**Robotic lawn mower for public grounds**

**Who and why**
Town parks departments and housing bodies want school, estate and cemetery lawns kept short without crews. They buy by framework tender, with fixed prices and their own depot staff for repairs.

**Product**
A battery-driven, four-wheel robotic lawn mower that works alone inside a boundary wire and recharges itself.

**Goals**
- Cuts a strip at least 220 mm wide
- Cutting height adjustable without steps, from 25 mm or lower to 55 mm or higher
- Drives at 30 m/min and climbs 45% slopes
- Keeps all four wheels down where the ground twists by 15° between front and rear wheels
- Works three hours per charge at 50 W mean draw

**Limits**
- At most 750 mm long, 520 mm wide and 350 mm high, for gates and van racks
- At most 17 kg, for one person to lift

**Must fit**
- Stations already installed: two contacts 136 mm apart, 112 mm above the ground, at the mower's rear; 29.4 V, 5 A
- Existing boundary wires

**Safety and environment**
- EN 50636-2-107, including the foot probe; blade still within 2 s of a stop or lift
- Emergency stop on top, which survives a 150 N push
- Senses obstacles and takes 100 N on its nose undamaged
- Outdoors all season, IP45

**Service**
- Blade, battery, wheels and castors changed at the depot with hand tools, without opening any sealed electronics housing

**Volume and cost**
- 3,000 a year for five years
- Factory cost at most €600, tooling included

**Design reasoning**

**What the slope and the twist ask for**

I start with the hill. A 45% slope is 24.2°. At the 17 kg limit, gravity pulls back with 17 × 9.81 × 0.41 = 68 N, and I add 15 N for rolling on grass. Two driven wheels of 132.5 mm radius then need 83 / 2 × 0.1325 = 5.5 N·m each. At 30 m/min they turn at 36 rpm. A bought 42 mm planetary gearbox of 100:1 with a brushless motor gives 6 N·m rated and 15 N·m peak, so I settle for two driven wheels. Four would double the dearest bought parts, which the €600 doesn't allow. Steered wheels need another actuator. Two wheels driven at different speeds, with two free castors in front, turn the mower almost on the spot.

The twist is harder. On a rigid frame with castors 324 mm apart, 15° of twist leaves one about 324 × tan 15° = 87 mm in the air, or unloads a drive wheel. A pivoting castor beam would cure that, but the blade would still follow the rear wheels and scalp the humps. So I split the mower: a rear module with drives, battery and main board, and a front module with blade, castors and bumper, joined by one passive roll joint with 20° each way. The deck now follows the castors just ahead of the blade.

**A joint between two motors**

The drives lie along the axle inside a 298 mm wide rear tub. Each motor ends 27 mm from the centreline, which leaves 54 mm for the joint's 44 mm housing. The joint runs in two sealed 25 × 37 × 7 bearings with their middles 17 mm apart. The worst case is someone carrying the whole mower clear of the ground by its tail: a front module of about 6 kg, 200 mm ahead, and the 1.4 kg ballast that the slope asks for in its nose, 266 mm ahead, make 15.4 N·m, or about 940 N on the more loaded bearing with the weight included. Such a bearing stands about 2.6 kN at rest. Cast lugs end the roll; I allow them 12 N·m, the front module's weight with its ballast carried on one castor. The hollow spigot has a sleeve with a 14 mm bore, through which the three cables to the front module pass, so none hangs outside.

Each wheel overhangs its outer bearing by 48 mm. With three quarters of 17 kg on the rear wheels, a little more than the ballast leaves there on level ground, and a shock factor of three, 190 N × 48 mm gives 9 N·m, or 53 MPa in a 12 mm shaft. A 10 mm hexagon drives the wheel. At 15 N·m, counting only the 10 mm circle inside it less the M5 thread, shear is 81 MPa, which 303 stainless carries. In the moulded nylon socket, 23 mm long, the pressure rises from the middle of each flat to 15,000 / (6 × 2.9² × 23 / 3) = 39 MPa at the corners.

The cost aim settles how castings meet plastic. Both drives and both sides of the joint use the same flanged port: 44 mm opening, four screws on a 27 mm radius, one gasket and one die-cast backing ring. Its studs pass wall and gasket and meet the flange, so screws clamp metal on metal and creeping plastic can't loosen them. One ring tool then makes 12,000 pieces a year instead of three tools making fewer each.

**The blade and its height**

I choose a rigid four-armed star, 250 mm across, in hardened 2 mm stainless steel. Loose razor blades draw less power but need changing often, and depot labour is what these buyers want to save. A 90 W brushless motor drives it directly at 2,800 rpm.

To change the height I can move the whole deck or only the motor. The deck is large and has to stay close to the ground as a guard, so the motor moves, in a die-cast carrier on two 10 mm posts. It travels 45 mm, for cuts from 20 to 65 mm. A motorised screw would need a motor, a sensor and sealing; the cost aim rules it out, so an M8 screw is turned by hand from below. At 1.25 mm pitch the full range takes 36 turns, which I accept for something set a few times a season. A round knob there would draw the hand past the sharp blade, so the screw ends in a 17 mm hexagon. A socket key 200 mm long, to be packed with each mower but not in the model yet, reaches it between the blade's arms and keeps the hand 110 mm below the blade even at the lowest cut. The stop button is pressed first, and if an arm has stopped across the hexagon, the key pushes it aside, not the hand.

The screw lifts 64 mm to one side of the guiding post, in a guide 36 mm long. That jams once friction exceeds 36 / (2 × 64) = 0.28. Greased steel on aluminium stays below that and dry metal may not, so posts and thread need their grease. A rubber boot keeps grass and water off the sliding parts.

**Touching things, and being touched**

The bumper rides on two 8 mm rods that slide separately and hold it in rubber bushes, so a corner blow swings it instead of jamming it. Two springs push with 18 N at rest and 28 N after 9 mm. A rubber buffer then takes the last 6 mm of the 15 mm stroke; at roughly 70 N/mm it reaches 100 N after about one more millimetre. Magnets on the rods' inner ends work sensors inside the sealed housing.

The stop button opens a magnetic switch, which clears a latch that drops the blade's relay and shuts off wheel drive without the controller. A broken lead reads as a stop. Lifting the nose lets both castor stems drop 7 mm, and that also drops the relay.

**Making 3,000 a year**

Fifteen thousand mowers over five years carry injection moulds easily: a €45,000 tub mould adds €3 each. Thermoformed shells would be cheaper to tool but can't form bosses, towers and ports in one piece. The tubs are glass-filled polypropylene with 3 mm walls and 1° of draft. The white covers are ASA, which stands sunlight, with walls of 2.5 to 3 mm. Guards and bumper are plain polypropylene. Joint, drive housings and carrier are die-cast aluminium, bored where bearings sit. Flat metal and acrylic parts and the forks are laser-cut, shafts turned. The ballast is half a slice of 110 mm steel bar, sawn and painted.

The pack is bought: fourteen 18650 cells, 25.9 V and 7 Ah. A lid cut from sheet is glued over it into its case, which plugs in from below and is held by four screws. Both housings breathe through a membrane vent, so heating and cooling don't pump water past the gaskets.

**Putting it together and taking it apart**

The front module is completed as a unit, apart from its blade and hub. Its spigot slides into the rear tub's joint and is held by a circlip, and the cables are drawn through. Then come the drives, heat sink, main board and rear cover, whose leads have enough slack to plug in while it is raised. Wheels, blade and battery go on last and come off first, all from outside.

**Check against the brief**

- Cutting width: met, 250 mm for 220.
- Cutting height: met, 20 to 65 mm for 25 to 55.
- Speed: not shown yet. 36 rpm × π × 0.265 m = 30 m/min, but the motor's data sheet has to give that speed at 5.5 N·m on a low battery.
- Slope: to be tested. The rated torque covers the sum, 5.5 of 6 N·m, but not if rolling takes over 22 N instead of my guessed 15, so that has to be measured; and the nose gets light. Without ballast, with a quarter of the weight on castors 308 mm ahead of the axle and the centre of mass about 140 mm up, straight uphill would leave them 151 × (70 − 57) / 308 = 6 N. The two castors, about 0.6 kg each, press with 11 N themselves, so their stems would drop and stop the blade. The 1.4 kg ballast, 288 mm ahead and 100 mm up, adds 13.7 × (263 − 41) / 308 = 10 N. That leaves 16 N, 5 N more than needed. Grip on wet grass is open, and the ballast asks for more of it: 83 N of pull on 134 N of load, or 0.62. Straight downhill asks for still more, as only the rear wheels can hold the mower back. The castors then carry 151 × (70 + 57) / 308 + 13.7 × (263 + 41) / 308 = 76 N of 150 N, which leaves 74 N behind for 68 − 15 = 53 N of braking, or 0.72. Rubber on wet grass often gives less, so the treads' 5 mm lugs must bite; if a pull test shows slip, they need to be deeper or spiked.
- Twist: met, 20° each way for 15°.
- Run time: met by the sum, 25.9 V × 7 Ah = 181 Wh, or 3.6 hours at 50 W with a new pack; to be tested. Cells of 2.9 Ah would give 150 Wh, exactly three hours, with no reserve for ageing. The dearer 3.5 Ah cells of the same size may lose 17% first. Each has to stand half the station's 5 A and half the motors' peak draw, to be checked on its data sheet.
- Size: met, 675 × 464 × 302 mm over socket cap, tyres and turret, within 750 × 520 × 350.
- Mass: 15.3 kg, with 1.4 kg of ballast and 0.05 kg for the battery's lid and larger cells, makes 16.75 kg; to be weighed. That leaves 0.25 kg for what is still to come.
- Station: met, contacts at 136 mm spacing whose flat legs cover 112 mm height, and 29.4 V suits seven cells in series; the 5 A awaits the cells' data sheet. Boundary wire: coils on the sensor board in front, to be tested on site, as the steel ballast just behind the board may bend the wire's field.
- Blade stop: missed for a low lift by the tail or by one side. Otherwise estimated at 1.5 s; to be tested. Brake resistors that pass 8 A at first would take 1.9 s, very little margin, so they are sized for 12 A. The time falls nearly as the ohms do, 1.9 × 8 / 12 = 1.3 s, and I add a little because drag then helps for less time. The relay has 16 A contacts, and the motor is ordered for 12 A peak. A lift by the tail alone leaves the castors loaded, so their sensors miss it. A tilt sensor on the main board stops the blade beyond 30°, as driving downhill already tilts it up to 24.2°. On level ground the rear wheels are by then 308 × sin 30° = 154 mm up, so they need a lift switch too. Their drives are bolted fast and can't drop as the castors do, so a way for it to feel the lift must still be found. A lift by one side leaves the other castor loaded, and only both together drop the relay. Either must do so alone, without tripping on bumps, which has to be worked out.
- Foot probe: to be tested. At the lowest cut the blade runs 15 mm below the side teeth and 22 mm below the front ones, so safety rests on the distance in from the edge. If the probe reaches the blade, the teeth must go lower, at the risk of dragging. The rest of EN 50636-2-107, thrown objects included, is to be tested too.
- Stop button, 150 N: to be tested. The two stop posts see 13 MPa, or 26 MPa if one takes it all, and ASA yields near 45 MPa; the 2.5 mm floor under them bends as well and is the weaker piece, so its stress has to be worked out, and ribs added if it's too high.
- Sensing obstacles, and 100 N on the nose: to be tested. In the middle the buffer takes the push before the hard stop; at a corner one rod and the bar's end carry it, and their bending is still to be worked out.
- IP45 and a whole season outdoors: to be tested.
- Service: met. Blade, wheels and castors come off from outside, and the battery unscrews from outside too. In a case open at the top, each change would break the seal over the pack's protection board. So the lid stays glued in, with silicone round the plug, and the case is changed whole, which makes spares dearer.
- Cost: not costed; quotes have to show the €600 before release. The hand-set height, two driven wheels and the common port serve it.

The model that follows still lacks the rear wheels' lift switch and a relay that either castor can drop. Both hold up its release, and so do lower teeth if the probe reaches the blade.

design.py (build123d, millimetres) builds the pieces and their assembly, and ends with product, the parts list, where each made piece names the folder of its shop programs. Its other words: bodies: what moves as one, the first standing still; joins: how the copies of a body hold; joints: a tree, each at 0 in the pose drawn; flexible: thin and springy; stops: copies that meet at the end of a range; couples: gears, screws, belts and cables; rolls: how it runs on the floor; springs: their two ends; cables: drawn only; order: each copy with the way it comes from, and how far; show: about six seconds of the product at work; along: threaded on before the wire is fixed; slings: cloth or cord fast to two bodies; bends: pressed aside as the other moves; yearly: how many are made in a year; spec: the ratings, loads, sizes and flows of such a product; drives: what moves each axis; tools: tool points with their payload; tolerances: datums, sizes and fits that matter, by piece. Part 1 of 4:

FILE: design.py
"""Articulated robotic lawn mower: a rear drive module and a front cutting module on one roll joint.

x runs along the drive axle to the mower's left, the mower drives toward -y, and the origin lies on the ground under the axle.
Housings are drawn in this frame; round and flat pieces are drawn about their own axis.
"""
from collections import namedtuple
from functools import cache
from math import asin, cos, degrees, radians, sin, sqrt, tan

from build123d import *


Via = namedtuple("Via", "x y")  # a point of an outline through which that side bows as an arc
SIDES = (1, -1)  # left, right
CUT = Mode.SUBTRACT

# ---- Mouldings and their screws
WALL, SKIN = 3, 2.5  # load-bearing tubs; covers
DRAFT, STEEP, SHUT_OFF = 1, 0.7, 3  # on walls; on bosses, ribs and core pins; on edges along which the mould's halves shut on each other
WALL_ROOT, ROOT, SMALL_ROOT = 1.5, 1.2, 0.8  # radii in inside corners: of the tubs; of covers, ribs and bosses; where room is short
BOSS_D, PILOT_D, CLEAR_D = 7.6, 3.4, 4.6  # for 4.2 thread-forming screws
SMALL_BOSS_D, SMALL_PILOT_D, SMALL_CLEAR_D = 6, 2.3, 3.2  # for 2.9 thread-forming screws
GASKET_T, GASKET_GAP, COLLAR_D = 2, 1.4, 7  # foam as cut and as squeezed; the collars that set the squeeze
BOARD_T = 1.6
METAL_GRIP, PLASTIC_GRIP, SHAFT_GRIP = 0.02, 0.08, 0.01  # a bearing's seat is so much under size, and its journal so much over
SHAFT_RING, RING_GROOVE = (6.5, 1), (6.6, 1.5)  # the O-ring of an 8 mm shaft in an 8.2 mm bore; its groove's diameter and width
RING_LEAD, SHORT_LEAD, RING_LEAD_ANGLE = 2, 0.8, 15  # the cone that leads such a ring into a bore, or into a hole in a wall (ISO 3601-2)
SEAL_WASHER_T, WASHER_T = 1, 1.6  # under screws that pass a sealed wall; an M6 washer
# A Hall switch closes when flux leaves its top, and closed means "safe": a lost or turned magnet or a broken lead stops the mower.
# Each lift magnet lies under its board with its north pole up: 35 mT at 6 mm and 5.5 mT at 13 mm, where the switch at worst closes at 23 mT and opens at 6.7 mT.
# The stop button's magnet and the bumper's two lie ahead of and above their switches, with their south poles to the rear.
MAGNET_D, MAGNET_T, SWITCH_TRAVEL = 6, 3, 7

# ---- Drive wheels
AXLE_Z = WHEEL_R = 132.5
WHEEL_X, TREAD_W, TREAD_GAP = 197, 32.5, 5
TREAD_AT = (TREAD_W + TREAD_GAP) / 2
LUGS, POCKET_DEPTH, POCKET_W, POCKET_L = 22, 5, 23, 18
BAND_R, BEAD_R, BEAD_Z = 117, 85, (0.5, 7)  # the tread's flexible web
RING_R, RING_T, RING_SCREW_R, RING_SCREWS, RING_TURN = (81, 101), 3.5, 92, 8, 19.5
RING_AT = TREAD_AT + BEAD_Z[1]
HUB_R, HUB_TOP, CAP_R, CAP_TOP = 28, 15, 23.5, 24
HEX_AF, HEX_END, HUB_FLOOR = 10, 8, 4  # the shaft's hexagon ends this far outboard of the wheel's middle

# ---- One flanged port serves both wheel drives and both sides of the roll joint
PORT_D, PORT_SCREW_R, PORT_WALL = 44, 27, 3.9  # the wall at the port's axis; its inner face has draft
STUD_DS = (7, 7.6, 7, 7)  # the top stud is the thickest, and so clocks the backing ring
FLANGE_R, FLANGE_T, BACKING_R, BACKING_BORE, BACKING_T = 33, 4.5, 32, 44.6, 4
PORT_GASKET_T, PORT_GASKET_GAP = 1.5, 1.2  # as cut and as squeezed
STUD_L = PORT_WALL + PORT_GASKET_GAP  # the backing ring's studs meet the flange, and so set the squeeze

# ---- Wheel drives, measured outward from the flange's seat
SMALL_BEARING = (12, 28, 8)  # 6001-2RS
SMALL_JOURNAL, SEAL_TRACK = (SMALL_BEARING[0] + SHAFT_GRIP) / 2, 5.98
DRIVE_BEARINGS, DRIVE_SEAL, DRIVE_NOSE, GEAR_FACE = (-24, -5), 3.5, 14, -27
GEAR_D, GEAR_L, GEAR_RATIO, GEAR_SCREW_R, GEAR_SOCKET, MOTOR_L = 42, 48, 100, 17.5, 12, 48

# ---- Roll joint, measured forward from the rear flange's seat
JOINT_Z, ROLL, NECK_R = 123, 20, 34.5
JOINT_BEARING = (25, 37, 7)  # 6805-2RS
JOINT_BEARINGS, JOINT_END, JOINT_SEAL, NECK_RIM = (-28, -11), -32, 0.5, 10
STOP_LUG_W, STOP_LUG_ARC, STOP_LUG_TOP, STOP_RIB_T, STOP_ANGLES, CABLE_BORE = 6, 9, 18, 3, (25, 205), 16

# ---- Rear module
REAR_X, REAR_SEAM, TROUGH_Y, TUB_FLOOR, BAY_FLOOR = 149, 166, (-37, 46), 86, 128
REAR_PLAN = [Via(0, -53), (100, -66, 40), (REAR_X, -66, 10), (REAR_X, 138, 16), Via(0, 180)]
BAY_PLAN = [(135, 20), (135, 128, 12), Via(0, 164)]
CROWN_Y, CROWN_Z, CROWN_R, CROWN_END = 10, 133, 152, 40  # the cover's barrel; it runs out straight at this angle
PILLARS = [(134, -51, 246, 163), (62, -43, 238, 132), (121, 110, 222, 128), (30, 152.5, 184, 128)]  # x, y, top and root of the hollow pillars for the cover's screws
TROUGH_END, TROUGH_STEP, BAY_PAD = 106, 3, (112, 122, 68, 99)
TROUGH_HOLES, BAY_HOLES, SPARE_DEPTH = [(42, -28), (95, -28), (101, 8)], [(117, 58), (128.5, 88)], 8  # blind holes for accessories
LID_X, LID_END, LID_SETBACK, LID_RECESS, LID_PROUD = 81, 150, 4.8, 9, 1
HINGE_Y, HINGE_Z, HINGE_D, LID_OPEN = -43.5, 269.8, 4, 132.3  # the open lid leans on the turret
GUTTER_BACK, GUTTER_FLOOR, DRAIN_W, FINGER_W = -30, 257.6, 4, 32
CATCH_AT, CATCH_Z = (71, 138), (216.5, 217.5)  # the faces of the cover's and the lid's magnets
BEZEL_X, BEZEL_END, BEZEL_SCREW, BEZEL_SEAT = 36, 24, (32, 4), 273.7
BUTTON_Y, BUTTON_R, BUTTON_TOP, BUTTON_TILT = -13, 20.5, 289.5, 8.5
BUTTON_FLANGE, BUTTON_FLANGE_Z, BUTTON_SEAT, WELL_FLOOR = 45, 271, 282, 257
BUTTON_STEM, BUTTON_POST = WELL_FLOOR + SWITCH_TRAVEL + 3, 19
BUTTON_PIN_D, BUTTON_PIN_CORE, BUTTON_PIN_TOP = 4.9, 2, BUTTON_STEM + 3  # the guide pin in the button's well
STOP_MAGNET = (9, BUTTON_Y + 20.1, 269)  # its middle, 4 mm above its switch: 4 mm of the stroke reverse the field there
STOP_BOARD, STOP_BOARD_AT, STOP_HOLES = (34, 20), (22.5, 22.8, 262.8), [(-5.5, -1.5), (12.5, -1.5)]
RAIN_PIN, RAIN_PIN_TOP = (4, -42), 279
KEYPAD, KEYPAD_RUN = (130, 46, 1.2), 31
BATTERY, BATTERY_Y, BATTERY_FLOOR, BATTERY_RIM, BATTERY_SCREW = (206, 65), 96, 80, (212, 88), (68, 38.5)
BATTERY_POCKETS, BATTERY_WELL = [(1, 35), (37, 58), (78, 84.7), (86.7, 100.4)], 16  # from and to along x; the width of each screw's well
CELL_D, CELL_L = 18.4, 65.5  # 18650 cells in their sleeves
MAIN_BOARD, MAIN_BOARD_AT, MAIN_HOLE, MAIN_HOLE_Y = (170, 104), (0, 82, 150), (80, 37), 10
SINK, SINK_SCREW = (200, 36, 4), (94, 82)
SINK_PAD, SINK_GAP = (140, 30, 2.5), 2  # the putty pad as cut, and as the board is pressed down on it before it is screwed
HALL_BOARD, HALL_HOLE = (48, 22), 19
PACK_SOCKET, PACK_SOCKET_D, TAIL_GROMMET, CONTACT_LEAD = (0, 96), 22, (13, 152), (30, 167.5)
SOCKET_FLAT, PLUG_FLAT = 10, 5  # from the axis: one flat clocks the battery socket in the tub, the other lets the pack in one way round only
VENT_AT, VENT_D, VENT_PITCH, VENT_L = (-13, 152), 8, 1.25, 8  # the membrane vent of both housings, sheltered by the tail block's hump
VENT_NUT, VENT_RIB = (13, 4), (7, 2.2, 3)  # its nut, and the two ribs that keep the nut from turning
COMB_SCREWS, COMB_TOP, COMB_TEETH, COMB_X = [(142, 104), (104, 149.5)], 148, 8, (86, 150)
TAIL_X, TAIL_Y, TAIL_FLOOR, TAIL_SCREW, CONTACT_AT, SOCKET_Z = 50, (142, 194), 100, (68, 146.5), (68, 167), 112
TAIL_HUMP, TAIL_RIBS, BARREL_R, BARREL_START, SOCKET_THREAD, SOCKET_BODY = (174, 104), (21, 41), 10, 162, 10, (14, 20)

# ---- Front module
SLOPE, SEAM_Z = 3, 167.5  # the front tub's rim falls toward the nose
SEAM = Plane((0, 0, SEAM_Z), x_dir=(1, 0, 0), z_dir=(0, -sin(radians(SLOPE)), cos(radians(SLOPE))))
FRONT_PLAN = [Via(0, -399), (211, -369, 32), (211, -309, 26), (81, -309, 65), (81, -72, 10)]
NOSE_PLAN = [Via(0, -423), (52, -421, 14), (86, -388)]
HUMP_PLAN = [Via(0, -382), (65, -378, 38), (58, -78, 16)]
TURRET_PLAN = [(50, -251, 49), (50, -85, 30)]
PAD_PLAN = [Via(0, -38), (45, -32, 15), (33, 33, 15), Via(0, 40)]
HOOD_ARC, HUMP_ARC = (-60, 216, 2250), (-90, 245, 1150)  # y and z of the crest, radius
HOOD_LIP, HOOD_OVER = 13, 3
TURRET_FOOT, TURRET_DRAFT, PLATE_T = 220, 3.5, 1.5
TURRET_TOP = Plane(Pos(0, -166, 299.5) * Rot(2, 0, 0))
PAD_TOP = Plane(Pos(0, -326, 226) * Rot(12, 0, 0))
TUB_BACK, POCKET_FRONT, POCKET_FLOOR, CHANNEL_FLOOR, GUIDE_FLOOR = -74.5, -378, 78, 118, 110
DECK_SCREWS, SKIRT_SCREWS = [(72.5, -84), (72.5, -187), (80, -311), (137, -317.5)], [(62, -387.5), (120, -380.5), (199, -337)]
DECK_PEGS, SKIRT_PEGS, PEG_D, PEG_HOLE = [(72.5, -105), (-72.5, -270)], [(91, -384.5), (199, -324)], 3.4, 4.5  # they locate cover, gasket, deck and skirts
SKIRT_LUG, SKIRT_LUG_Z = (9, -386.5), (96, 99, 110.5)  # its screw; the lug's underside and top, and the top of the tub's boss
DECK_T, DOME_R, DOME_DRAFT, WING_DROP, WING_DRAFT = 3.2, 150, 7, 31.5, 2.2
WING_PLAN = [(60, -330), (156, -330), (156, -301), (184, -299, 8), (218, -272, 8), Via(222, -205), (221, -140, 8), (160, -140, 10), Via(142, -97), (105, -54), (60, -54)]
TOOTH_Y, TOOTH_W, TOOTH_TIP, ARCH_TOP = (-251, -218, -185, -151), 8, 35, 67
DOME_RINGS = [(132, 7), (123, 6.5), (114.5, 6), (106.5, 5.5), (99, 5), (92, 4.5)]  # radius and size of the drain holes
DOME_PITCH, DOME_SLOT, WING_HOLE, WING_PITCH = 4.7, (138, 6), (205, -166), (7.4, 11.4)
SKIRT_EDGE, SKIRT_TIP, SKIRT_ARCH, SKIRT_TEETH = 107, 42, 62, (18, 50, 82)
SENSOR_BOARD, SENSOR_BOARD_AT, SENSOR_HOLE, LIFT_BOARD_Z = (100, 56), (0, -342, 117), (45, 23), 166.5
BALLAST_PLAN, BALLAST_T, BALLAST_SCREW, BALLAST_TAP = [(55, -311), Via(0, -257.5)], 39, (30, -290), 10  # half a slice of 110 mm round bar

# ---- Cutting unit
BLADE_Y, BLADE_Z, CUT_HEIGHTS = -181, 50, (20, 65)
BLADE_R, BLADE_T, BLADE_TIP, BLADE_ROOT, BLADE_TURN = 125, 2, 17, 37, 50
BLADE_EDGE, BLADE_LAND, BLADE_BEVEL = 60, 0.4, 25
BLADE_SCREW_R, BLADE_HOLE_R, BLADE_PILOT = 15.5, 10.5, 12
HUB_D, HUB_T, HUB_H = 44, 6, 14.5
HUB_SEAT, HUB_PIN_Z, HUB_SLOT = 1, 11.5, (18.5, 3.1, 4.8)  # the bore's floor, on which the shaft's end is screwed down; the driving pin; its slot's length, width and depth
CARRIER_R, CARRIER_RIM, CARRIER_FLOOR, CARRIER_TOP, CARRIER_LUG, GUIDE_TOP = 35, 66, 74, 176, 24, 188
CUTTER_D, CUTTER_L, CUTTER_SHAFT, CUTTER_SCREW_R = 57, 84, 10, 19
POST_D, POST_BORES, POST_Y, NUT_L = 10, (10.1, 10.5), 54, 14  # one post guides, the other only stops the carrier turning
BOOT_COLLAR, COLLAR_BORE, BOOT_FOLD, BOOT_LEAVES, BOOT_T = (38, 104), 70.2, (35.5, 44), 8, 3.2  # the collar's bore backs the carrier when the blade strikes
SPINDLE_AT, SPINDLE_D, SPINDLE_PITCH, SPINDLE_END, KNOB_AF, KNOB_PIN_Z = (-58, 28), 8, 1.25, 98, 17, 106  # from the blade's axis
BRIDGE_Z, BRIDGE_T, STAY_X, STAY_D = GUIDE_TOP + CUT_HEIGHTS[1] - BLADE_Z, 3, -46.5, 20  # two pillars of the tub stay the bridge

# ---- Castors
CASTOR_X, CASTOR_Y, TRAIL, CASTOR_R, CASTOR_W = 162, -345, 37, 42.5, 44
FORK_X, FORK_TOP, FORK_T, FORK_BEND, FORK_EYE, FORK_HALF = 39, 101, 3, 9, 17, 15
SCRAPER_W, SCRAPER_EYE, SCRAPER_RUNS, SCRAPER_TIPS, SCRAPER_BEND, SCRAPER_TILT, SCRAPER_SCREW = 9, 32, (64, 28), (17, 13), 45, 6, 12.5
CASTOR_SCREW_R, CASTOR_SEAT, CASTOR_BARREL, CASTOR_HUB = 25.5, 19.5, 34, 34
CASTOR_FLOOR, BUSH_Z, STEM_TOP = 107, (113, 150), 160  # a lifted mower lets the stem drop in its bush, away from its sensor
STEM_JOURNAL, STEM_BORE, STEM_BUSH_D, TOWER_BORE, BUSH_FLANGE_T, BUSH_SCREW_Y = 12, 12.2, 20.2, 20.6, 2.5, 17

# ---- Bumper
BUMPER_PLAN = [Via(0, -475), (191, -451, 14), (200, -420, 4), Via(0, -440)]
BUMPER_Z, BUMPER_LIP, BUMPER_SCREW, BUMPER_TRAVEL = (104, 151), 66, (181, -435), 15
LIP_Y, LIP_R, LIP_T = -452.5, 940, (15, 23)
LINK, LINK_Z, LINK_Y, ROD_X, ROD_D, ROD_BORE = (84, 30), 127, (-440, -406), 22, 8, 8.2  # the guide inside the bellows
BUFFER, BREATHER, BUMPER_RIB_X = (20, 25), (35, 7), 7  # the rubber buffer takes the last 6 mm of the stroke
GUIDE_END, GUIDE_ROOF, GUIDE_SCREW_X, GUIDE_RIB_X, BUSH_HOLE, BUSH_LIP = -358, 143.4, 34, 7, 10, 1.8
ROD_WASHER_T, ROD_MAGNET = 1, (4, 12, 3)  # the washer that stops each rod, and the ring magnet behind it
ARM_PLAN = [(183, -436), (188, -433), (196.5, -426), (197, -419), (201.5, -419), (204.5, -401), (200, -400), (200.3, -398), (204.8, -398.5), (208, -381), (203, -376), (199.5, -361), (195.5, -363),
            (199, -377), (198, -389), (202, -390), (201.7, -392), (197, -391.5), (192.5, -418), (189.5, -425), (184, -429)]
ARM_Z, ARM_POST, ARM_POST_D = (113, 141), (195, -359), 8.4


# ---- Sketches and features that many pieces share
def outline(*points):
    """A closed face through corners (x, y) or (x, y, radius)."""
    if sum(a[0] * b[1] - a[1] * b[0] for a, b in zip(points, points[1:] + points[:1])) < 0:
        points = points[::-1]
    corners = [(k, p) for k, p in enumerate(points) if not isinstance(p, Via)]
    with BuildSketch() as sketch:
        with BuildLine():
            for (k, start), (_, end) in zip(corners, corners[1:] + corners[:1]):
                between = points[(k + 1) % len(points)]
                if isinstance(between, Via):
                    ThreePointArc(start[:2], tuple(between), end[:2])
                else:
                    Line(start[:2], end[:2])
        make_face()
        for _, corner in corners:
            if len(corner) == 3 and corner[2] > 0:
                fillet(sketch.vertices().sort_by_distance((*corner[:2], 0))[0], corner[2])
    return sketch.face()


def symmetric(half):
    """The outline whose left half is given."""
    other = [Via(-p.x, p.y) if isinstance(p, Via) else (-p[0], *p[1:]) for p in reversed(half) if p[0]]
    return outline(*half, *other)


def panel(x0, x1, y0, y1, radius=0):
    return outline((x0, y0, radius), (x1, y0, radius), (x1, y1, radius), (x0, y1, radius))


def oblong(width, length, radius=0, at=(0, 0)):
    return panel(at[0] - width / 2, at[0] + width / 2, at[1] - length / 2, at[1] + length / 2, radius)


def disc(d, at=(0, 0)):
    with BuildSketch() as sketch:
        with Locations(at):
            Circle(d / 2)
    return sketch.face()


def flatted(d, flat):
    """A disc with a flat on its +x side, so far from its middle."""
    y = sqrt((d / 2) ** 2 - flat ** 2)
    return outline((flat, -y), (flat, y), Via(-d / 2, 0))


def hexagon(across_flats):
    with BuildSketch() as sketch:
        RegularPolygon(across_flats / 2, 6, major_radius=False)
    return sketch.face()


def grown(plan, by):
    """The plan, larger all round by so much."""
    if not by:
        return plan
    face = Face(plan.outer_wire().offset_2d(by, kind=Kind.INTERSECTION))
    return face if face.normal_at().Z > 0 else -face


def prism(plan, z0, z1, draft=0, edge=0):
    """The plan extruded from z0 to z1, narrowing by the draft, with its far edge rounded."""
    with BuildPart() as body:
        extrude(plan, abs(z1 - z0), dir=(0, 0, 1), taper=draft)
        if edge > 0:
            fillet(body.faces().sort_by(Axis.Z)[-1].edges(), edge)
    return Pos(0, 0, z0) * (body.solid() if z1 > z0 else body.solid().mirror(Plane.XY))


def across(section, x0, x1):
    """A side view (y, z) extruded along x."""
    return Plane.YZ * prism(section, x0, x1)


def turned(*profile):
    """A profile of (radius, z) revolved about z."""
    with BuildPart() as body:
        revolve(Plane.XZ * outline(*profile), Axis.Z)
    return body.solid()


def tube(bore, d, z0, z1):
    return turned((bore / 2, z0), (d / 2, z0), (d / 2, z1), (bore / 2, z1))


def pegs(places, d, tip, root, draft=0):
    """Round bosses or holes along z: d across at the tip, wider at the root by the draft."""
    peg = turned((0, tip), (d / 2, tip), (d / 2 + abs(root - tip) * tan(radians(draft)), root), (0, root))
    return [Pos(x, y) * peg for x, y in places]


def footed(places, d, tip, floor, draft, radius=ROOT):
    """Bosses that stand on a level floor, with a radius at their root."""
    way, r = (1 if tip > floor else -1), d / 2 + lean(abs(tip - floor), draft)
    boss = turned((0, tip), (d / 2, tip), (r, floor, radius), (r + radius + 0.2, floor), (r + radius + 0.2, floor - way), (0, floor - way))
    return [Pos(x, y) * boss for x, y in places]


def rooted(plan, floor, tip, draft, radius=ROOT):
    """A rib or pad that stands on a level floor, with a radius at its root; its foot lies in the floor."""
    way, box = (1 if tip > floor else -1), plan.bounding_box()
    with BuildPart() as rib:
        add(prism(plan, floor, tip, draft))
        add(prism(oblong(box.size.X + 2 * radius + 0.4, box.size.Y + 2 * radius + 0.4, at=tuple(box.center())[:2]), floor, floor - way))
        fillet(at_height(sharp_edges(rib.part), floor), radius)
    return rib.solid()


def ring_lead(places, bore, mouth, way, length=RING_LEAD):
    """The lead-in for an O-ring at a bore's mouth, with its edge rounded; way is the sense along z in which the ring goes in."""
    r, end = bore / 2 + lean(length, RING_LEAD_ANGLE), mouth + way * (length + 0.5)
    cone = turned((0, mouth - way), (r + 0.5, mouth - way), (r + 0.5, mouth), (r, mouth, 0.3), (r - lean(length + 0.5, RING_LEAD_ANGLE), end), (0, end))
    return [Pos(x, y) * cone for x, y in places]


def sharp_edges(body, inside=True):
    """The edges at which two faces meet at an angle: the inside corners, or else the outside ones."""
    sides, found = {}, ShapeList()
    for face in body.faces():
        for edge in face.edges():
            sides.setdefault(edge, []).append((edge, face))
    for (edge, first), (_, second) in (pair for pair in sides.values() if len(pair) == 2):
        turn = first.normal_at(edge @ 0.5).cross(second.normal_at(edge @ 0.5)).dot(edge % 0.5)
        if abs(turn) > 0.3 and (turn < 0) == inside:
            found.append(edge)
    return found.sort_by(lambda edge: tuple(round(v, 2) for v in edge @ 0.5))


def nearest(edges, points):
    """The edge nearest to each point; a fillet runs on from it along the edges that continue it."""
    return [edges.sort_by_distance(point)[0] for point in points]


def at_height(edges, z):
    return edges.filter_by(lambda edge: all(abs((edge @ t).Z - z) < 0.01 for t in (0, 0.5, 1)))


def pilots(places, d, bottom, mouth):
    """Cored holes for screws: d across half way down."""
    return pegs(places, d - lean(abs(mouth - bottom), STEEP), bottom, mouth, STEEP)


def both(*places):
    """Each place on the left and on the right."""
    return [(side * x, *rest) for x, *rest in places for side in SIDES]


def corners(x, y, at=(0, 0)):
    return [(at[0] + sx * x, at[1] + sy * y) for sy in SIDES for sx in SIDES]


def circle(radius, count, start=0):
    return [polar(radius, start + k * 360 / count) for k in range(count)]


def polar(radius, angle):
    return radius * cos(radians(angle)), radius * sin(radians(angle))


def lean(height, draft=DRAFT):
    return height * tan(radians(draft))


def seam_z(y, above=0):
    return SEAM_Z + above + lean(y, SLOPE)


def seam(above=0):
    return Plane(Pos(0, 0, above) * SEAM.location)


def side_frame(side):
    """z runs outward along the axle from the rear tub's side."""
    return Pos(side * REAR_X, 0, AXLE_Z) * Rot(0, side * 90, 0)


ON_GASKET = Pos(0, 0, PORT_GASKET_GAP)
JOINT_PORT = Pos(0, TROUGH_Y[0], JOINT_Z) * Rot(90, 0, 0)  # z runs forward from the rear tub's face
JOINT_FRAME = JOINT_PORT * ON_GASKET
NECK_BASE = TROUGH_Y[0] - TUB_BACK - 2 * PORT_GASKET_GAP
NECK_FRAME = Pos(0, TUB_BACK, JOINT_Z) * Rot(-90, 0, 0) * Rot(0, 0, 180)  # z runs backward from the front tub's back
GUIDE_FRAME = Pos(0, POCKET_FRONT, LINK_Z) * Rot(90, 0, 0)  # z runs forward from the front tub's face
CASTORS = both((CASTOR_X, CASTOR_Y))
SPINDLE_XY = (SPINDLE_AT[0], BLADE_Y + SPINDLE_AT[1])
POSTS = [(0, side * POST_Y) for side in SIDES]
STAYS = [(STAY_X, side * POST_Y) for side in SIDES]
BUSH_EARS = [(0, side * BUSH_SCREW_Y) for side in SIDES]
PORT_SCREWS = circle(PORT_SCREW_R, 4)


def port_pad():
    return tube(0, 2 * NECK_R, -2, 0)


def stud_holes(play, z0, z1):
    return [Pos(*place) * tube(0, d + play, z0, z1) for place, d in zip(PORT_SCREWS, STUD_DS)]


def port_holes():
    """The opening of a flanged port and the holes for its backing ring's studs; z = 0 is its outer face, and y points up."""
    return pegs([(0, 0)], PORT_D, -6, 1) + stud_holes(0.2, -6, 1)


# ---- Front module
def under_arc(arc, drop=0):
    """All that lies under a crown that is arched from nose to tail."""
    y, z, radius = arc
    height = lambda at: z - radius + sqrt((radius - drop) ** 2 - (at - y) ** 2)
    return across(outline((-480, 20), (0, 20), (0, height(0)), Via(-240, height(-240)), (-480, height(-480))), -280, 280)


def top_edges(body, above):
    return [e for f in body.faces() if f.normal_at().Z > 0.7 and f.center().Z > above for e in f.edges()]


@cache
def hood_plan():
    with BuildSketch() as plan:
        add(grown(symmetric(FRONT_PLAN), HOOD_OVER))
        add(symmetric(NOSE_PLAN))
        fillet([plan.vertices().sort_by_distance((side * 76, -398, 0))[0] for side in SIDES], 22)
    return plan.face()


def crowned(plan, foot, draft, arc, inset, edge):
    with BuildPart() as body:
        add(prism(grown(plan, -inset), foot, arc[1] + 2, draft))
        add(under_arc(arc, inset), mode=Mode.INTERSECT)
        fillet(top_edges(body, foot), edge)
    return body.solid()


@cache
def hood_body(inset):
    """The hood's outer form, or that form less a wall all round."""
    with BuildPart() as turret:
        add(prism(grown(symmetric(TURRET_PLAN), -inset), TURRET_FOOT - inset, 310, TURRET_DRAFT))
        split(bisect_by=TURRET_TOP.offset(-1.6 * inset), keep=Keep.BOTTOM)
        fillet(top_edges(turret, TURRET_FOOT), 1.5)
    with BuildPart() as body:
        add(crowned(hood_plan(), 166, DRAFT, HOOD_ARC, inset, 4 - 1.4 * inset) if not inset else crowned(hood_plan(), 160, 0.6, HOOD_ARC, inset, 0.6))
        add(crowned(symmetric(HUMP_PLAN), 185, 3, HUMP_ARC, inset, 6 - inset))
        add(turret.part)
        add(PAD_TOP * prism(grown(symmetric(PAD_PLAN), 3 - inset), -12, -1.4 * inset, 17, 1))
        if not inset:
            fillet(sharp_edges(body.part), ROOT)
    return body.solid()


def make_hood():
    with BuildPart() as hood:
        add(hood_body(0))
        add(hood_body(SKIN), mode=CUT)
        add(under_arc(HOOD_ARC, HOOD_LIP), mode=CUT)
        add(TURRET_TOP * prism(grown(turret_cap_plan(), 0.3), 0.5, -PLATE_T + 0.3, 5), mode=CUT)
        add(PAD_TOP * prism(grown(badge_plan(), STEEP), 0.5, -0.6, 20), mode=CUT)
        add(hood_groove(), mode=CUT)
    return hood.part


def hood_groove():
    """The fine line that runs round the hood's top, with a notch at each end."""
    with BuildPart() as groove:
        add(prism(grown(hood_plan(), -4.8), 170, 220))
        add(prism(grown(hood_plan(), -6), 170, 220), mode=CUT)
        add([prism(oblong(2.4, 8, at=place), 170, 220) for place in both((207.6, -341))])
        add(under_arc(HOOD_ARC, 0.4), mode=CUT)
        add(prism(oblong(132, 30, at=(0, -78)), 170, 220), mode=CUT)
    return groove.part


def turret_cap_plan():
    top = TURRET_TOP.origin
    return Pos(0, -top.Y) * grown(symmetric(TURRET_PLAN), -lean(top.Z - TURRET_FOOT, TURRET_DRAFT) - 2.2)


def badge_plan():
    return grown(symmetric(PAD_PLAN), -3.5)


def make_turret_cap():
    with BuildPart() as cap:
        extrude(turret_cap_plan(), PLATE_T)
    return cap.part


def make_badge_plate():
    with BuildPart() as plate:
        extrude(badge_plan(), PLATE_T)
    return plate.part


COVER_SCREWS = both(*DECK_SCREWS, *SKIRT_SCREWS)


def front_cover_form(inset):
    return prism(grown(symmetric(FRONT_PLAN), -inset), 220, 140, STEEP)


def make_front_cover():
    """The white wall between tub and hood, with the ledge that presses the gasket."""
    with BuildPart() as room:
        add(front_cover_form(WALL + 0.2))
        split(bisect_by=seam(GASKET_GAP + WALL), keep=Keep.TOP)
        fillet(room.faces().sort_by(Axis.Z)[0].edges(), WALL_ROOT)
    with BuildPart() as boss:  # about the point where its axis meets the seam
        add(Rot(0, 0, 45) * pegs([(0, 0)], 7.4, 15, 2.5, STEEP)[0])
        add(Pos(0, 0, GASKET_GAP + WALL - 0.1) * Rot(SLOPE, 0, 0) * tube(0, 10, -2.2, 0))
        fillet(sharp_edges(boss.part), 1)
    with BuildPart() as cover:
        add(front_cover_form(0.2))
        split(bisect_by=seam(GASKET_GAP), keep=Keep.TOP)
        add(under_arc(HOOD_ARC, SKIN), mode=Mode.INTERSECT)
        add(room.part, mode=CUT)
        add(prism(front_opening(), 130, 190), mode=CUT)
        add([Pos(x, y, seam_z(y)) * boss.part for x, y in COVER_SCREWS])
        add([collar for x, y in COVER_SCREWS for collar in pegs([(x, y)], COLLAR_D, seam_z(y, -1), seam_z(y, 2.5))])
        split(bisect_by=seam(), keep=Keep.TOP)
        add([hole for x, y in COVER_SCREWS for hole in pilots([(x, y)], PILOT_D, seam_z(y, 13), seam_z(y, -1))] + pegs(DECK_PEGS, PEG_HOLE, 140, 175), mode=CUT)
    return cover.part


@cache
def front_opening():
    """The inner edge of the front cover's ledge and of its gasket."""
    return symmetric([Via(0, -381), (120, -373, 20), (192, -358, 10), (192, -324, 10), (110, -324, 10), (66, -318, 12), (66, -91, 8)])


def make_front_gasket():
    with BuildPart() as gasket:
        extrude(grown(symmetric(FRONT_PLAN), -0.6), GASKET_T)
        extrude(front_opening(), GASKET_T, mode=CUT)
        add(pegs(COVER_SCREWS, COLLAR_D + 1, 0, GASKET_T) + pegs(DECK_PEGS, PEG_HOLE + 0.7, 0, GASKET_T), mode=CUT)
    return gasket.part


def front_wells():
    """Plan and floor of each well that hangs from the front tub's flange."""
    pocket = symmetric([(70, POCKET_FRONT, 20), (70, -318, 30), (63, -302, 30), Via(0, -249)])
    arms = symmetric([(60, -373), (CASTOR_X, -360), (CASTOR_X, -329), (60, -329)])
    return [(pocket, POCKET_FLOOR), (panel(-58, 58, -300, -90), CHANNEL_FLOOR), (panel(-61, 61, -114, TUB_BACK, 9), TUB_FLOOR),
            (disc(128, (0, BLADE_Y)), GUIDE_FLOOR), (disc(36, SPINDLE_XY), GUIDE_FLOOR),
            (arms, CHANNEL_FLOOR + 2), *[(disc(50, place), CASTOR_FLOOR) for place in CASTORS]]


@cache
def front_tub_body(inset):
    with BuildPart() as body:
        for plan, floor in front_wells():
            edge = WALL_ROOT if inset == WALL else (4 - inset) * (floor in (POCKET_FLOOR, TUB_FLOOR, CASTOR_FLOOR))
            add(prism(grown(plan, -inset), 170, floor + inset, DRAFT, edge))
    return body.solid()


def guide_holes():
    return [*pegs(both((ROD_X, 0)), 14.4, -6, 1), *pegs(both((GUIDE_SCREW_X, 0)), CLEAR_D, -6, 1)]


LIFT_SCREWS = both((CASTOR_X + HALL_HOLE, CASTOR_Y), (CASTOR_X - HALL_HOLE, CASTOR_Y))


def castor_tower(wall):
    """The blind tower for a castor's bush, or with no wall the room in it: no way leads from the stem into the tub."""
    roof = STEM_TOP + MAGNET_T + 0.7
    return prism(disc(TOWER_BORE + 2 * wall), CASTOR_FLOOR + (1 if wall else 0), roof + wall, STEEP, 0.5 + wall)


def stays(wall):
    """The two hollow pillars under the guide bridge, less so much wall."""
    top = BRIDGE_Z - wall
    return [prism(disc(STAY_D - 2 * wall + 2 * lean(top - 100), (x, BLADE_Y + y)), 100, top, DRAFT, SMALL_ROOT if wall else 0) for x, y in STAYS]


def locating_pegs(places, tip, root):
    """tip and root are heights above the seam."""
    return [peg for x, y in places for peg in pegs([(x, y)], PEG_D, seam_z(y, tip), seam_z(y, root), 4)]


def make_front_tub():
    floor = GUIDE_FLOOR + WALL
    on_axis = Pos(0, BLADE_Y)
    _, lug, boss_top = SKIRT_LUG_Z
    with BuildPart() as flange:
        add(prism(symmetric(FRONT_PLAN), 130, 180))
        split(bisect_by=seam(-WALL), keep=Keep.TOP)
    with BuildPart() as pillars:
        add(front_tub_body(WALL / 2))
        add(prism(oblong(120, 140, at=(0, BLADE_Y)), 150, BRIDGE_Z + 1))
        add(Compound(stays(0)), mode=Mode.INTERSECT)
    with BuildPart() as tub:
        add(front_tub_body(0))
        add(flange.part)
        fillet(sharp_edges(tub.part), ROOT)
        add(NECK_FRAME * port_pad())
        add(GUIDE_FRAME * prism(symmetric([(LINK[0] / 2, -LINK[1] / 2 - 2, 6), (LINK[0] / 2 + 0.6, 20)]), -2, 0))
        split(bisect_by=seam(), keep=Keep.BOTTOM)
        add(front_tub_body(WALL), mode=CUT)
        # Cutting unit: collar for the boot, sockets for the guide posts, the height screw's bearing and the bridge's stays
        add(footed([(0, BLADE_Y)], 2 * BOOT_COLLAR[0] - 0.2, BOOT_COLLAR[1], GUIDE_FLOOR, STEEP, SMALL_ROOT))
        add([on_axis * boss for boss in pegs(POSTS, POST_D + 5.6, CARRIER_TOP - CARRIER_LUG + CUT_HEIGHTS[0] - BLADE_Z, floor - 1, DRAFT)])
        add(on_axis * prism(disc(COLLAR_BORE), BOOT_COLLAR[1] - 1, floor + 1, DRAFT), mode=CUT)
        add([on_axis * hole for hole in pegs(POSTS, POST_D + 0.1, floor, 130) + pegs(POSTS, 5.5, 100, floor) + pegs([SPINDLE_AT], SPINDLE_D + 0.2, 100, 120)], mode=CUT)
        add(ring_lead([SPINDLE_XY], SPINDLE_D + 0.2, floor, -1, SHORT_LEAD), mode=CUT)
        add(pillars.part)
        add(stays(WALL - 0.2), mode=CUT)
        add([on_axis * boss for boss in pegs(STAYS, BOSS_D, BRIDGE_Z - 14, BRIDGE_Z - 1, DRAFT)])
        add([on_axis * hole for hole in pilots(STAYS, PILOT_D, BRIDGE_Z - 11.5, BRIDGE_Z + 1)], mode=CUT)
        # Castor heads: a tower for each bush, tied to the wall by ribs, and bosses for its two screws
        for place in CASTORS:
            ribs = [Rot(0, 0, angle) * prism(panel(11, 22.5, -1.4, 1.4), CASTOR_FLOOR + 1, 142, STEEP) for angle in (90, 270)]
            add([Pos(*place) * part for part in (castor_tower(SKIN), *ribs, *pegs(BUSH_EARS, SMALL_BOSS_D, CASTOR_FLOOR + 11, CASTOR_FLOOR + 1, DRAFT))])
            add([Pos(*place) * hole for hole in (castor_tower(0), *pilots(BUSH_EARS, SMALL_PILOT_D, CASTOR_FLOOR + 8.5, CASTOR_FLOOR - 1))], mode=CUT)
        # Posts for the lift sensors and the sensor board
        for places, top, root in ((LIFT_SCREWS, LIFT_BOARD_Z, CASTOR_FLOOR + WALL), (corners(*SENSOR_HOLE, SENSOR_BOARD_AT), SENSOR_BOARD_AT[2], POCKET_FLOOR + WALL)):
            add(footed(places, SMALL_BOSS_D, top, root, STEEP, SMALL_ROOT))
            add(pegs(places, 3.4, top - 18, root - WALL - 1, STEEP) + pilots(places, SMALL_PILOT_D, top - 16, top + 1), mode=CUT)
        # Bosses for the skirts' two middle screws, and the level face over them that a side core forms
        add(prism(panel(-16, 16, FRONT_PLAN[0].y + 1, POCKET_FRONT + 1), GUIDE_ROOF + 2, GUIDE_ROOF))
        add(pegs(both(SKIRT_LUG), BOSS_D, lug, boss_top, DRAFT) + [prism(panel(x - 1.4, x + 1.4, y, POCKET_FRONT + 2), boss_top, lug, DRAFT) for x, y in both(SKIRT_LUG)])
        add(locating_pegs(DECK_PEGS, GASKET_GAP + WALL + 1, -1) + locating_pegs(DECK_PEGS + both(*SKIRT_PEGS), -2 * WALL - 1, 1 - WALL))
        add(pegs(COVER_SCREWS, CLEAR_D, 140, 170) + pilots(both(SKIRT_LUG), PILOT_D, boss_top, lug) + pegs(both(BALLAST_SCREW), 5.5, POCKET_FLOOR - 1, POCKET_FLOOR + WALL + 1), mode=CUT)
        add([NECK_FRAME * hole for hole in port_holes()] + [GUIDE_FRAME * hole for hole in guide_holes()], mode=CUT)
    return tub.part


def make_ballast():
    """It keeps the castors loaded uphill, so that their stems don't drop and stop the blade."""
    with BuildPart() as ballast:
        extrude(symmetric(BALLAST_PLAN), BALLAST_T)
        add([Pos(*place) * tapped(5, 0, BALLAST_TAP) for place in both(BALLAST_SCREW)], mode=CUT)
    return ballast.part


def deck_screw_seat(y):
    return seam_z(y, -WALL - DECK_T - 0.6)


@cache
def deck_body(inset):
    """The dome over the blade, the bulkhead before it and the two wings with their skirts, solid."""
    with BuildPart() as wing:
        add(prism(grown(outline(*WING_PLAN), -inset), TOOTH_TIP - 4, 140, WING_DRAFT))
        split(bisect_by=seam(-WING_DROP - inset), keep=Keep.BOTTOM)
        fillet(top_edges(wing, 100), 4 - inset)
    with BuildPart() as dome:
        add(prism(disc(2 * (DOME_R + lean(seam_z(BLADE_Y, -WING_DROP) - 100, DOME_DRAFT) - inset), (0, BLADE_Y)), 100, 175, DOME_DRAFT))
        split(bisect_by=seam(-WALL - inset), keep=Keep.BOTTOM)
        fillet(top_edges(dome, 150), 4 - inset)
    with BuildPart() as bulkhead:
        add(prism(oblong(2 * (152 - inset), 28 - 2 * inset, at=(0, -316)), 100, 175, WING_DRAFT))
        split(bisect_by=seam(-WALL - inset), keep=Keep.BOTTOM)
    with BuildPart() as body:
        add([dome.part, bulkhead.part, wing.part, wing.part.mirror(Plane.YZ)])
    return body.solid()


@cache
def deck_notches():
    """What is cut from the skirts' lower edge: the arches between the teeth, and room for the castors, the wheels and the tub."""
    w = TOOTH_W / 2
    arches = [outline((a + w - 1, 20), (b - w + 1, 20), (b - w - 1.5, ARCH_TOP, 10.5), (a + w + 1.5, ARCH_TOP, 10.5)) for a, b in zip(TOOTH_Y, TOOTH_Y[1:])]
    front = outline((-360, 20), (TOOTH_Y[0] - w + 1.2, 20), (TOOTH_Y[0] - w - 0.5, 50, 2), (-273, 50), (-276, 105, 16), (-360, 105))
    rear = outline((0, 20), (205, 20), (200, 105, 16), (0, 105))
    with BuildPart() as left:
        add([across(arch, 190, 260) for arch in arches])
        add(across(front, 0, 260))
        add(Plane.XZ * prism(rear, 0, 170))
        add(prism(panel(0, 190, -330, 0), 20, 104.5))
        add(prism(panel(0, 240, -330, 0), 20, TOOTH_TIP))
    return [left.part, left.part.mirror(Plane.YZ)]


def drain_holes():
    """Places and sizes of the round holes in the deck's left half."""
    dome = [(*polar(r, k * DOME_PITCH), d) for k in range(-11, 12) for r, d in DOME_RINGS]
    wing = [(WING_HOLE[0] - WING_PITCH[0] * column, WING_HOLE[1] - WING_PITCH[1] * (row + 1.5 * column), 3.4 + 0.3 * (row + column)) for column in range(6) for row in range(10)]
    return [(x, BLADE_Y + y, d) for x, y, d in dome if x - d / 2 > 84 and BLADE_Y + y < -78] + [(x, y, d) for x, y, d in wing if y > max(-288, 0.8 * x - 434)]


def dome_slots():
    """The outermost drain holes run down the dome's side."""
    start, width = DOME_SLOT
    angles = [(k + 0.5) * DOME_PITCH + turn for k in range(-10, 10) for turn in (0, 180)]
    slot = panel(start, DOME_R + 5, -width / 2 - 0.4, width / 2 + 0.4, width / 2)
    tops = [(angle, seam_z(BLADE_Y + polar(DOME_R, angle)[1])) for angle in angles if polar(DOME_R, angle)[1] < 104]
    return [Pos(0, BLADE_Y, top) * Rot(0, 0, angle) * prism(slot, 0, 7 - WING_DROP, DRAFT) for angle, top in tops]


def deck_plate():
    """The flat that lies under the front tub's flange, with its screw bosses."""
    with BuildPart() as plate:
        add(prism(symmetric([(146, -324, 4), (146, -306), (80, -306), (80, -80), (84, -74), (84, -66), Via(0, -57)]), 130, 180))
        split(bisect_by=seam(-WALL), keep=Keep.BOTTOM)
        split(bisect_by=seam(-WALL - DECK_T), keep=Keep.TOP)
        for x, y in both(*DECK_SCREWS):
            add(pegs([(x, y)], 9.4, deck_screw_seat(y), seam_z(y, -WALL - 1), 5))
    return plate.part


def deck_openings():
    """For the tub's wells, port and pegs, and for the screws."""
    port = panel(-NECK_R - 1, NECK_R + 1, TUB_BACK - 5, TUB_BACK + PORT_GASKET_T)
    return [prism(grown(plan, 1), 130, 180) for plan in (port, *[plan for plan, _ in front_wells()])] + pegs(both(*DECK_SCREWS), CLEAR_D, 140, 170) + pegs(DECK_PEGS, PEG_HOLE, 140, 170)


def deck_ribs():
    """One behind each tooth."""
    with BuildPart() as ribs:
        add([prism(panel(*sorted((side * 209.5, side * 226)), y - 1.7, y + 1.7), 135, TOOTH_TIP + 12, STEEP) for y in TOOTH_Y for side in SIDES])
        add(deck_body(DECK_T / 2), mode=Mode.INTERSECT)
    return ribs.part


def deck_drains():
    return [hole for x, y, d in both(*drain_holes()) for hole in pegs([(x, y)], d, 112, 170)] + dome_slots()


def make_deck():
    with BuildPart() as deck:
        add(deck_body(0))
        add(deck_body(DECK_T), mode=CUT)
        add(deck_notches(), mode=CUT)
        add(deck_gaps(), mode=CUT)
        add([deck_plate(), deck_ribs()])
        add(deck_openings(), mode=CUT)
        add(deck_drains(), mode=CUT)
    return deck.part


def deck_gaps():
    """The deck is open toward the castors and toward the roll joint; the edges of both openings lean."""
    return [prism(plan, SEAM_Z, 90, SHUT_OFF) for plan in (panel(-175, 175, -350, -306), symmetric([(79, -79), (83, -73), (83, -67), (100, -71.5), (175, -71.5), (175, 0)]))]


def skirt_seat(y):
    return seam_z(y, -2 * WALL - 0.6)

def skirt_window():
    """The skirt's inner end and the window for the bumper's guide; both edges lean."""
    foot, sill, side = SKIRT_TIP - 6, LINK_Z - 16.5, LINK[0] / 2 + 1
    end = lambda z: (0.2 + lean(z - SKIRT_ARCH, SHUT_OFF), z)
    return Plane.XZ * prism(outline((-230, foot), end(foot), end(sill), (side, sill, 5), (side + lean(170 - sill, SHUT_OFF), 170), (-230, 170)), 40, 440)


def arm_slot():
    """It runs right through the wall, and its sides lean."""
    top = ARM_Z[1] + 0.3
    return prism(grown(outline((194.9, -360), (199.8, -359.5), (204.4, -377.6), (198.4, -379.4)), lean(top - 100, SHUT_OFF)), 100, top, SHUT_OFF)


def skirt_body(inset):
    with BuildPart() as body:
        add(prism(grown(symmetric(FRONT_PLAN), 2.2 - inset), SKIRT_TIP - inset, 160, DRAFT))
        split(bisect_by=seam(-WALL - inset), keep=Keep.BOTTOM)
    return body.solid()


def skirt_notches():
    """The gaps between the teeth, the arch over the castor, the slot for the bumper's arm, and the room for the tub."""
    gaps = [outline((a + 2.5, 10), (b - 2.5, 10), (b - 5.3, SKIRT_ARCH, 9), (a + 5.3, SKIRT_ARCH, 9)) for a, b in zip((-SKIRT_TEETH[0], *SKIRT_TEETH), SKIRT_TEETH)]
    arch = outline((SKIRT_TEETH[-1] + 2, 10), (260, 10), (260, SKIRT_EDGE), (150, SKIRT_EDGE), Via(104, 88), (SKIRT_TEETH[-1] + 6, 52))
    room = outline((-230, -381), (54, -381), (60, -382.5), (72, -375.5), (168, -374.5), (185, -365.5), (191.5, -350), (191.5, -325), (171.5, -315), (171.5, -50), (-230, -50))
    return [*[Plane.XZ * prism(gap, 250, 440) for gap in (*gaps, arch)], arm_slot(), prism(grown(room, 4.2), SKIRT_TIP - 2, 170, SHUT_OFF)]


def skirt_bosses():
    """For the screws, and the post for the bumper arm's eye."""
    return [boss for x, y in SKIRT_SCREWS for boss in pegs([(x, y)], 9.4, skirt_seat(y), seam_z(y, -WALL - 1), 5)], pegs([ARM_POST], ARM_POST_D, ARM_Z[0], seam_z(ARM_POST[1], -WALL - 1), STEEP)


def skirt_holes():
    return pegs(SKIRT_SCREWS, CLEAR_D, 130, 170) + pegs(SKIRT_PEGS, PEG_HOLE, 130, 170) + pilots([ARM_POST], PILOT_D - 0.1, ARM_Z[1], ARM_Z[0] - 1)


def skirt_lug():
    """The lug under the bumper's guide, by which the skirt has a screw of its own, and the room above it."""
    (x, y), (low, high, top) = SKIRT_LUG, SKIRT_LUG_Z
    with BuildPart() as lug:
        add(prism(outline((0, y - 12), (x + 6.5, y - 12), (x + 6.5, y + 5.5, 4), (0, y + 5.5)), high, low, 2))
        add(pegs([SKIRT_LUG], CLEAR_D, low, high), mode=CUT)
    return lug.part, prism(panel(x - 13, x + 9, y - 11.6, y + 8), top + 1.5, high, 3)


def make_left_skirt():
    """The black band round the cross arm, arched over the castor, and half of the toothed guard."""
    (bosses, post), (lug, room) = skirt_bosses(), skirt_lug()
    with BuildPart() as skirt:
        add(skirt_body(0))
        add(skirt_body(WALL), mode=CUT)
        add(bosses)
        add([*skirt_notches(), room], mode=CUT)
        add([*post, lug])
        add([*skirt_holes(), skirt_window()], mode=CUT)
    return skirt.part


def make_right_skirt():
    with BuildPart() as skirt:
        add(make_left_skirt())
        mirror(about=Plane.YZ, mode=Mode.REPLACE)
    return skirt.part


# ---- Bumper
BUMPER_FRAME = Pos(0, LINK_Y[0], LINK_Z) * Rot(-90, 0, 0)  # z runs backward from the bumper's back
BUMPER_SPLIT = BUMPER_Z[0] + SKIN
BUMPER_TOP = Plane(Pos(0, LIP_Y, BUMPER_Z[1]) * Rot(1, 0, 0))  # it sheds rain forward


def bumper_body(inset):
    with BuildPart() as body:
        add(prism(grown(symmetric(BUMPER_PLAN), -inset), BUMPER_SPLIT - inset, BUMPER_Z[1] + 5, DRAFT))
        split(bisect_by=BUMPER_TOP.offset(-inset), keep=Keep.BOTTOM)
        fillet(top_edges(body, LINK_Z), 4 - inset)
    return body.solid()


def arm_notches():
    return [prism(panel(*sorted((side * 185, side * 208)), -431, -410), BUMPER_SPLIT - 3, ARM_Z[1] + 0.3, 3) for side in SIDES]


def rod_holes():
    """For the rods' rubber bushes, and the bellows' breather."""
    return pegs(both((ROD_X, 0)), BUSH_HOLE, -6, 1) + pegs([BREATHER], 4, -6, 1)


def make_bumper():
    with BuildPart() as ribs:  # they lead the blow from the face to the buffer
        add([prism(panel(x - 1.2, x + 1.2, BUMPER_PLAN[0].y, LINK_Y[0]), BUMPER_Z[1], BUMPER_SPLIT + 6, STEEP) for x, in both((BUMPER_RIB_X,))])
        add(bumper_body(SKIN - 0.5), mode=Mode.INTERSECT)
    with BuildPart() as bumper:
        add(bumper_body(0))
        add(BUMPER_FRAME * prism(oblong(*LINK, 6), -1.5, 5.5, STEEP))
        add(BUMPER_FRAME * prism(oblong(LINK[0] - 4, LINK[1] - 4, 4), 6, 0, DRAFT), mode=CUT)
        add(bumper_body(SKIN), mode=CUT)
        add(ribs.part)
        add(pegs(both(BUMPER_SCREW), ARM_POST_D, ARM_Z[0], BUMPER_Z[1] - 1, STEEP))
        add(pilots(both(BUMPER_SCREW), PILOT_D - 0.2, BUMPER_Z[1] - SKIN - 0.5, ARM_Z[0] - 1), mode=CUT)
        add(arm_notches() + [BUMPER_FRAME * hole for hole in rod_holes()], mode=CUT)
    return bumper.part


def lip_body(inset):
    """The deep lip under the bumper: a curved trough whose ends sweep up to the plate."""
    top, bottom, foot, root = BUMPER_SPLIT + inset, BUMPER_LIP + inset, LIP_T[0] / 2 - inset, LIP_T[1] / 2 - inset
    front = symmetric([(100 - inset, BUMPER_LIP - 6 + inset, 22 - inset), (128 - inset, BUMPER_Z[0] - 6 + inset, 30), (160 - 3 * inset, BUMPER_SPLIT - 1.5 + inset), (160 - 3 * inset, 110)])
    with BuildPart() as lip:
        add(Pos(0, LIP_Y + LIP_R) * turned((LIP_R - root, top), (LIP_R - foot, bottom, 6 - inset), (LIP_R + foot, bottom, 6 - inset), (LIP_R + root, top)))
        add(Plane.XZ * prism(front, 400, 480), mode=Mode.INTERSECT)
    return lip.solid()


def make_bumper_lip():
    with BuildPart() as lip:
        add(prism(symmetric(BUMPER_PLAN), BUMPER_SPLIT, BUMPER_Z[0], 12))
        add(lip_body(0))
        add(lip_body(SKIN), mode=CUT)
        add(pegs(both(BUMPER_SCREW), 10.4, ARM_Z[0], BUMPER_SPLIT - 1, 2))
        add(pegs(both(BUMPER_SCREW), CLEAR_D, BUMPER_Z[0] - 1, ARM_Z[0] + 1, STEEP), mode=CUT)
    return lip.part


def make_left_bumper_arm():
    """A rubber strap with an eye at each end; it folds at its two notches."""
    with BuildPart() as arm:
        add(prism(outline(*ARM_PLAN), *ARM_Z))
        add(pegs([ARM_POST, BUMPER_SCREW], 13.4, *ARM_Z))
        add(pegs([ARM_POST, BUMPER_SCREW], ARM_POST_D - 0.3, *ARM_Z, STEEP), mode=CUT)
    return arm.part


def make_right_bumper_arm():
    with BuildPart() as arm:
        add(make_left_bumper_arm())
        mirror(about=Plane.YZ, mode=Mode.REPLACE)
    return arm.part


GUIDE_L, GUIDE_TAIL = POCKET_FRONT - LINK_Y[1], POCKET_FRONT - GUIDE_END
LINK_L = LINK_Y[1] - LINK_Y[0]
GUIDE_NOSE = GUIDE_L + LINK_L - BUSH_LIP - WASHER_T - BUMPER_TRAVEL


def guide_boss_plan():
    """A rod's boss, blended into the screw's beside it."""
    big, small, blend, span = 7.3, BOSS_D / 2 + 0.3, 1, GUIDE_SCREW_X - ROD_X
    x = ((big + blend) ** 2 - (small + blend) ** 2 + span ** 2) / (2 * span)
    centre = Vector(x, sqrt((big + blend) ** 2 - x ** 2))
    on_big, on_small = centre.normalized() * big, Vector(span, 0) + (centre - Vector(span, 0)).normalized() * small
    waist = Via(centre.X, centre.Y - blend)
    return Pos(ROD_X, 0) * outline((on_big.X, on_big.Y), Via(-big, 0), (on_big.X, -on_big.Y), Via(waist.x, -waist.y), (on_small.X, -on_small.Y), Via(span + small, 0), (on_small.X, on_small.Y), waist)


def guide_leads():
    """The rods go in from the tail with their O-rings on, greased with silicone."""
    return ring_lead(both((ROD_X, 0)), ROD_BORE, GUIDE_TAIL, 1)


def make_bumper_guide():
    """An acetal block with two bores for the rods, 64 long so that a push on the lip doesn't jam them, and a socket for the buffer.
    It stands on its bosses and ribs, and its rim squeezes the gasket. z runs forward from the tub."""
    rods, roof, ledge, r, (x, y) = both((ROD_X, 0)), GUIDE_L - SKIN, GASKET_T + 1, BUFFER[0] / 2, (size / 2 - 2.2 for size in LINK)
    rooms = [panel(1 - GUIDE_RIB_X, GUIDE_RIB_X - 1, -y, y, 2), *[panel(*sorted((side * (GUIDE_RIB_X + 1), side * x)), -y, y, 3) for side in SIDES]]
    with BuildPart() as guide:
        add(prism(oblong(*LINK, 6), GASKET_GAP, GUIDE_L, STEEP))
        add([prism(room, ledge, roof, STEEP, ROOT) for room in rooms] + [prism(oblong(2 * x, 2 * y, 3), ledge, 0)], mode=CUT)
        add([prism(oblong(2, LINK[1] - 8, at=place), ledge, 0, STEEP) for place in both((GUIDE_RIB_X, 0))])
        add([Rot(0, 0, turn) * rooted(guide_boss_plan(), roof, 0, STEEP, SMALL_ROOT) for turn in (0, 180)])
        add(pegs(rods, 13.4, GUIDE_TAIL, 1, STEEP) + footed(rods, 12, GUIDE_NOSE, GUIDE_L, DRAFT, 0.4))
        add(turned((r - 0.4, GUIDE_L - 1), (r + 3, GUIDE_L - 1), (r + 3, GUIDE_L), (r + 1.8, GUIDE_L, SMALL_ROOT), (r + 1.6, GUIDE_L + 4), (r + 0.2, GUIDE_L + 4), (r - 0.3, GUIDE_L + 3.2)))
        add(pegs(rods, ROD_BORE, GUIDE_TAIL, GUIDE_NOSE) + guide_leads() + pilots(both((GUIDE_SCREW_X, 0)), PILOT_D - 0.1, roof, -1), mode=CUT)
    return guide.part


def make_guide_gasket():
    with BuildPart() as gasket:
        extrude(oblong(*LINK, 6), GASKET_T)
        extrude(oblong(LINK[0] - 7, LINK[1] - 7, 2.5), GASKET_T, mode=CUT)
    return gasket.part


def bellows_form(wall):
    """Cuff, three folds and cuff; z runs forward from the tub."""
    start, end = GUIDE_L - 5, GUIDE_L + LINK_L - 0.5
    folds = [(GUIDE_L + 1 + k * (LINK_L - 7) / 6, 4.5 * (k % 2)) for k in range(7)]
    with BuildPart() as form:
        loft([Pos(0, 0, z) * oblong(LINK[0] + 2 * (out + wall), LINK[1] + 2 * (out + wall), 6 + out + wall) for z, out in ((start, 0), *folds, (end, 0))], ruled=True)
    return form.solid()


def make_bumper_bellows():
    with BuildPart() as bellows:
        add(bellows_form(1.4))
        extrude(Pos(0, 2, GUIDE_L - 5) * oblong(112, 46, 5), 2)
        add(bellows_form(-0.5), mode=CUT)  # both cuffs are stretched on
    return bellows.part


ROD_L = GUIDE_END - LINK_Y[0]
ROD_SHOULDER, ROD_CLIP, ROD_TAP, ROD_SEAL = ROD_L - BUSH_LIP - WASHER_T, ROD_L + SKIN + BUSH_LIP + WASHER_T, 10, 22
ROD_PROFILE = [(0, 0), (3.6, 0), (ROD_D / 2, 0.4), (ROD_D / 2, ROD_SHOULDER - 0.4), (3.6, ROD_SHOULDER), (3, ROD_SHOULDER), (3, ROD_CLIP + 2.5), (2.5, ROD_CLIP + 3), (0, ROD_CLIP + 3)]
ROD_GROOVES = [(5, ROD_CLIP, 0.8), (RING_GROOVE[0], ROD_SEAL, RING_GROOVE[1])]  # diameter, from, width: the E-clip's, the O-ring's


def make_bumper_rod():
    """Each rod slides by itself and holds the bumper in a rubber bush, so a blow on a corner swings the bumper and doesn't jam it."""
    with BuildPart() as rod:
        add(turned(*ROD_PROFILE))
        add([tapped(4, 0, ROD_TAP), *[tube(d, 10, z, z + width) for d, z, width in ROD_GROOVES]], mode=CUT)
    return rod.part


TAP_PITCH = {3: 0.5, 4: 0.7, 5: 0.8, 6: 1}


def drilled_depth(d, length):
    return abs(length) + round(3.5 * TAP_PITCH[d])


def tapped(d, mouth, length):
    """A blind tapped hole on the z axis: the thread, the tap drill's run-on and its point."""
    way, core = (1 if length > 0 else -1), (d - TAP_PITCH[d]) / 2
    bottom = mouth + way * drilled_depth(d, length)
    return turned((0, mouth), (d / 2, mouth), (d / 2, mouth + length), (core, mouth + length), (core, bottom), (0, bottom + way * core * 0.6))


# ---- Cutting unit, drawn about the blade's axis
def blade_corners():
    tip = sqrt(BLADE_R ** 2 - (BLADE_TIP / 2) ** 2)
    return (tip, BLADE_TIP / 2), polar(BLADE_ROOT, 45)


def blade_edges():
    """The eight ground edges, each with the metal on its left."""
    tip, root = (Vector(*p) for p in blade_corners())
    way = (root - tip).normalized()
    outer, inner = tip - way * 3, tip + way * BLADE_EDGE
    pair = [(outer, inner), (Vector(inner.X, -inner.Y), Vector(outer.X, -outer.Y))]
    return [[p.rotate(Axis.Z, 90 * k) for p in edge] for k in range(4) for edge in pair]
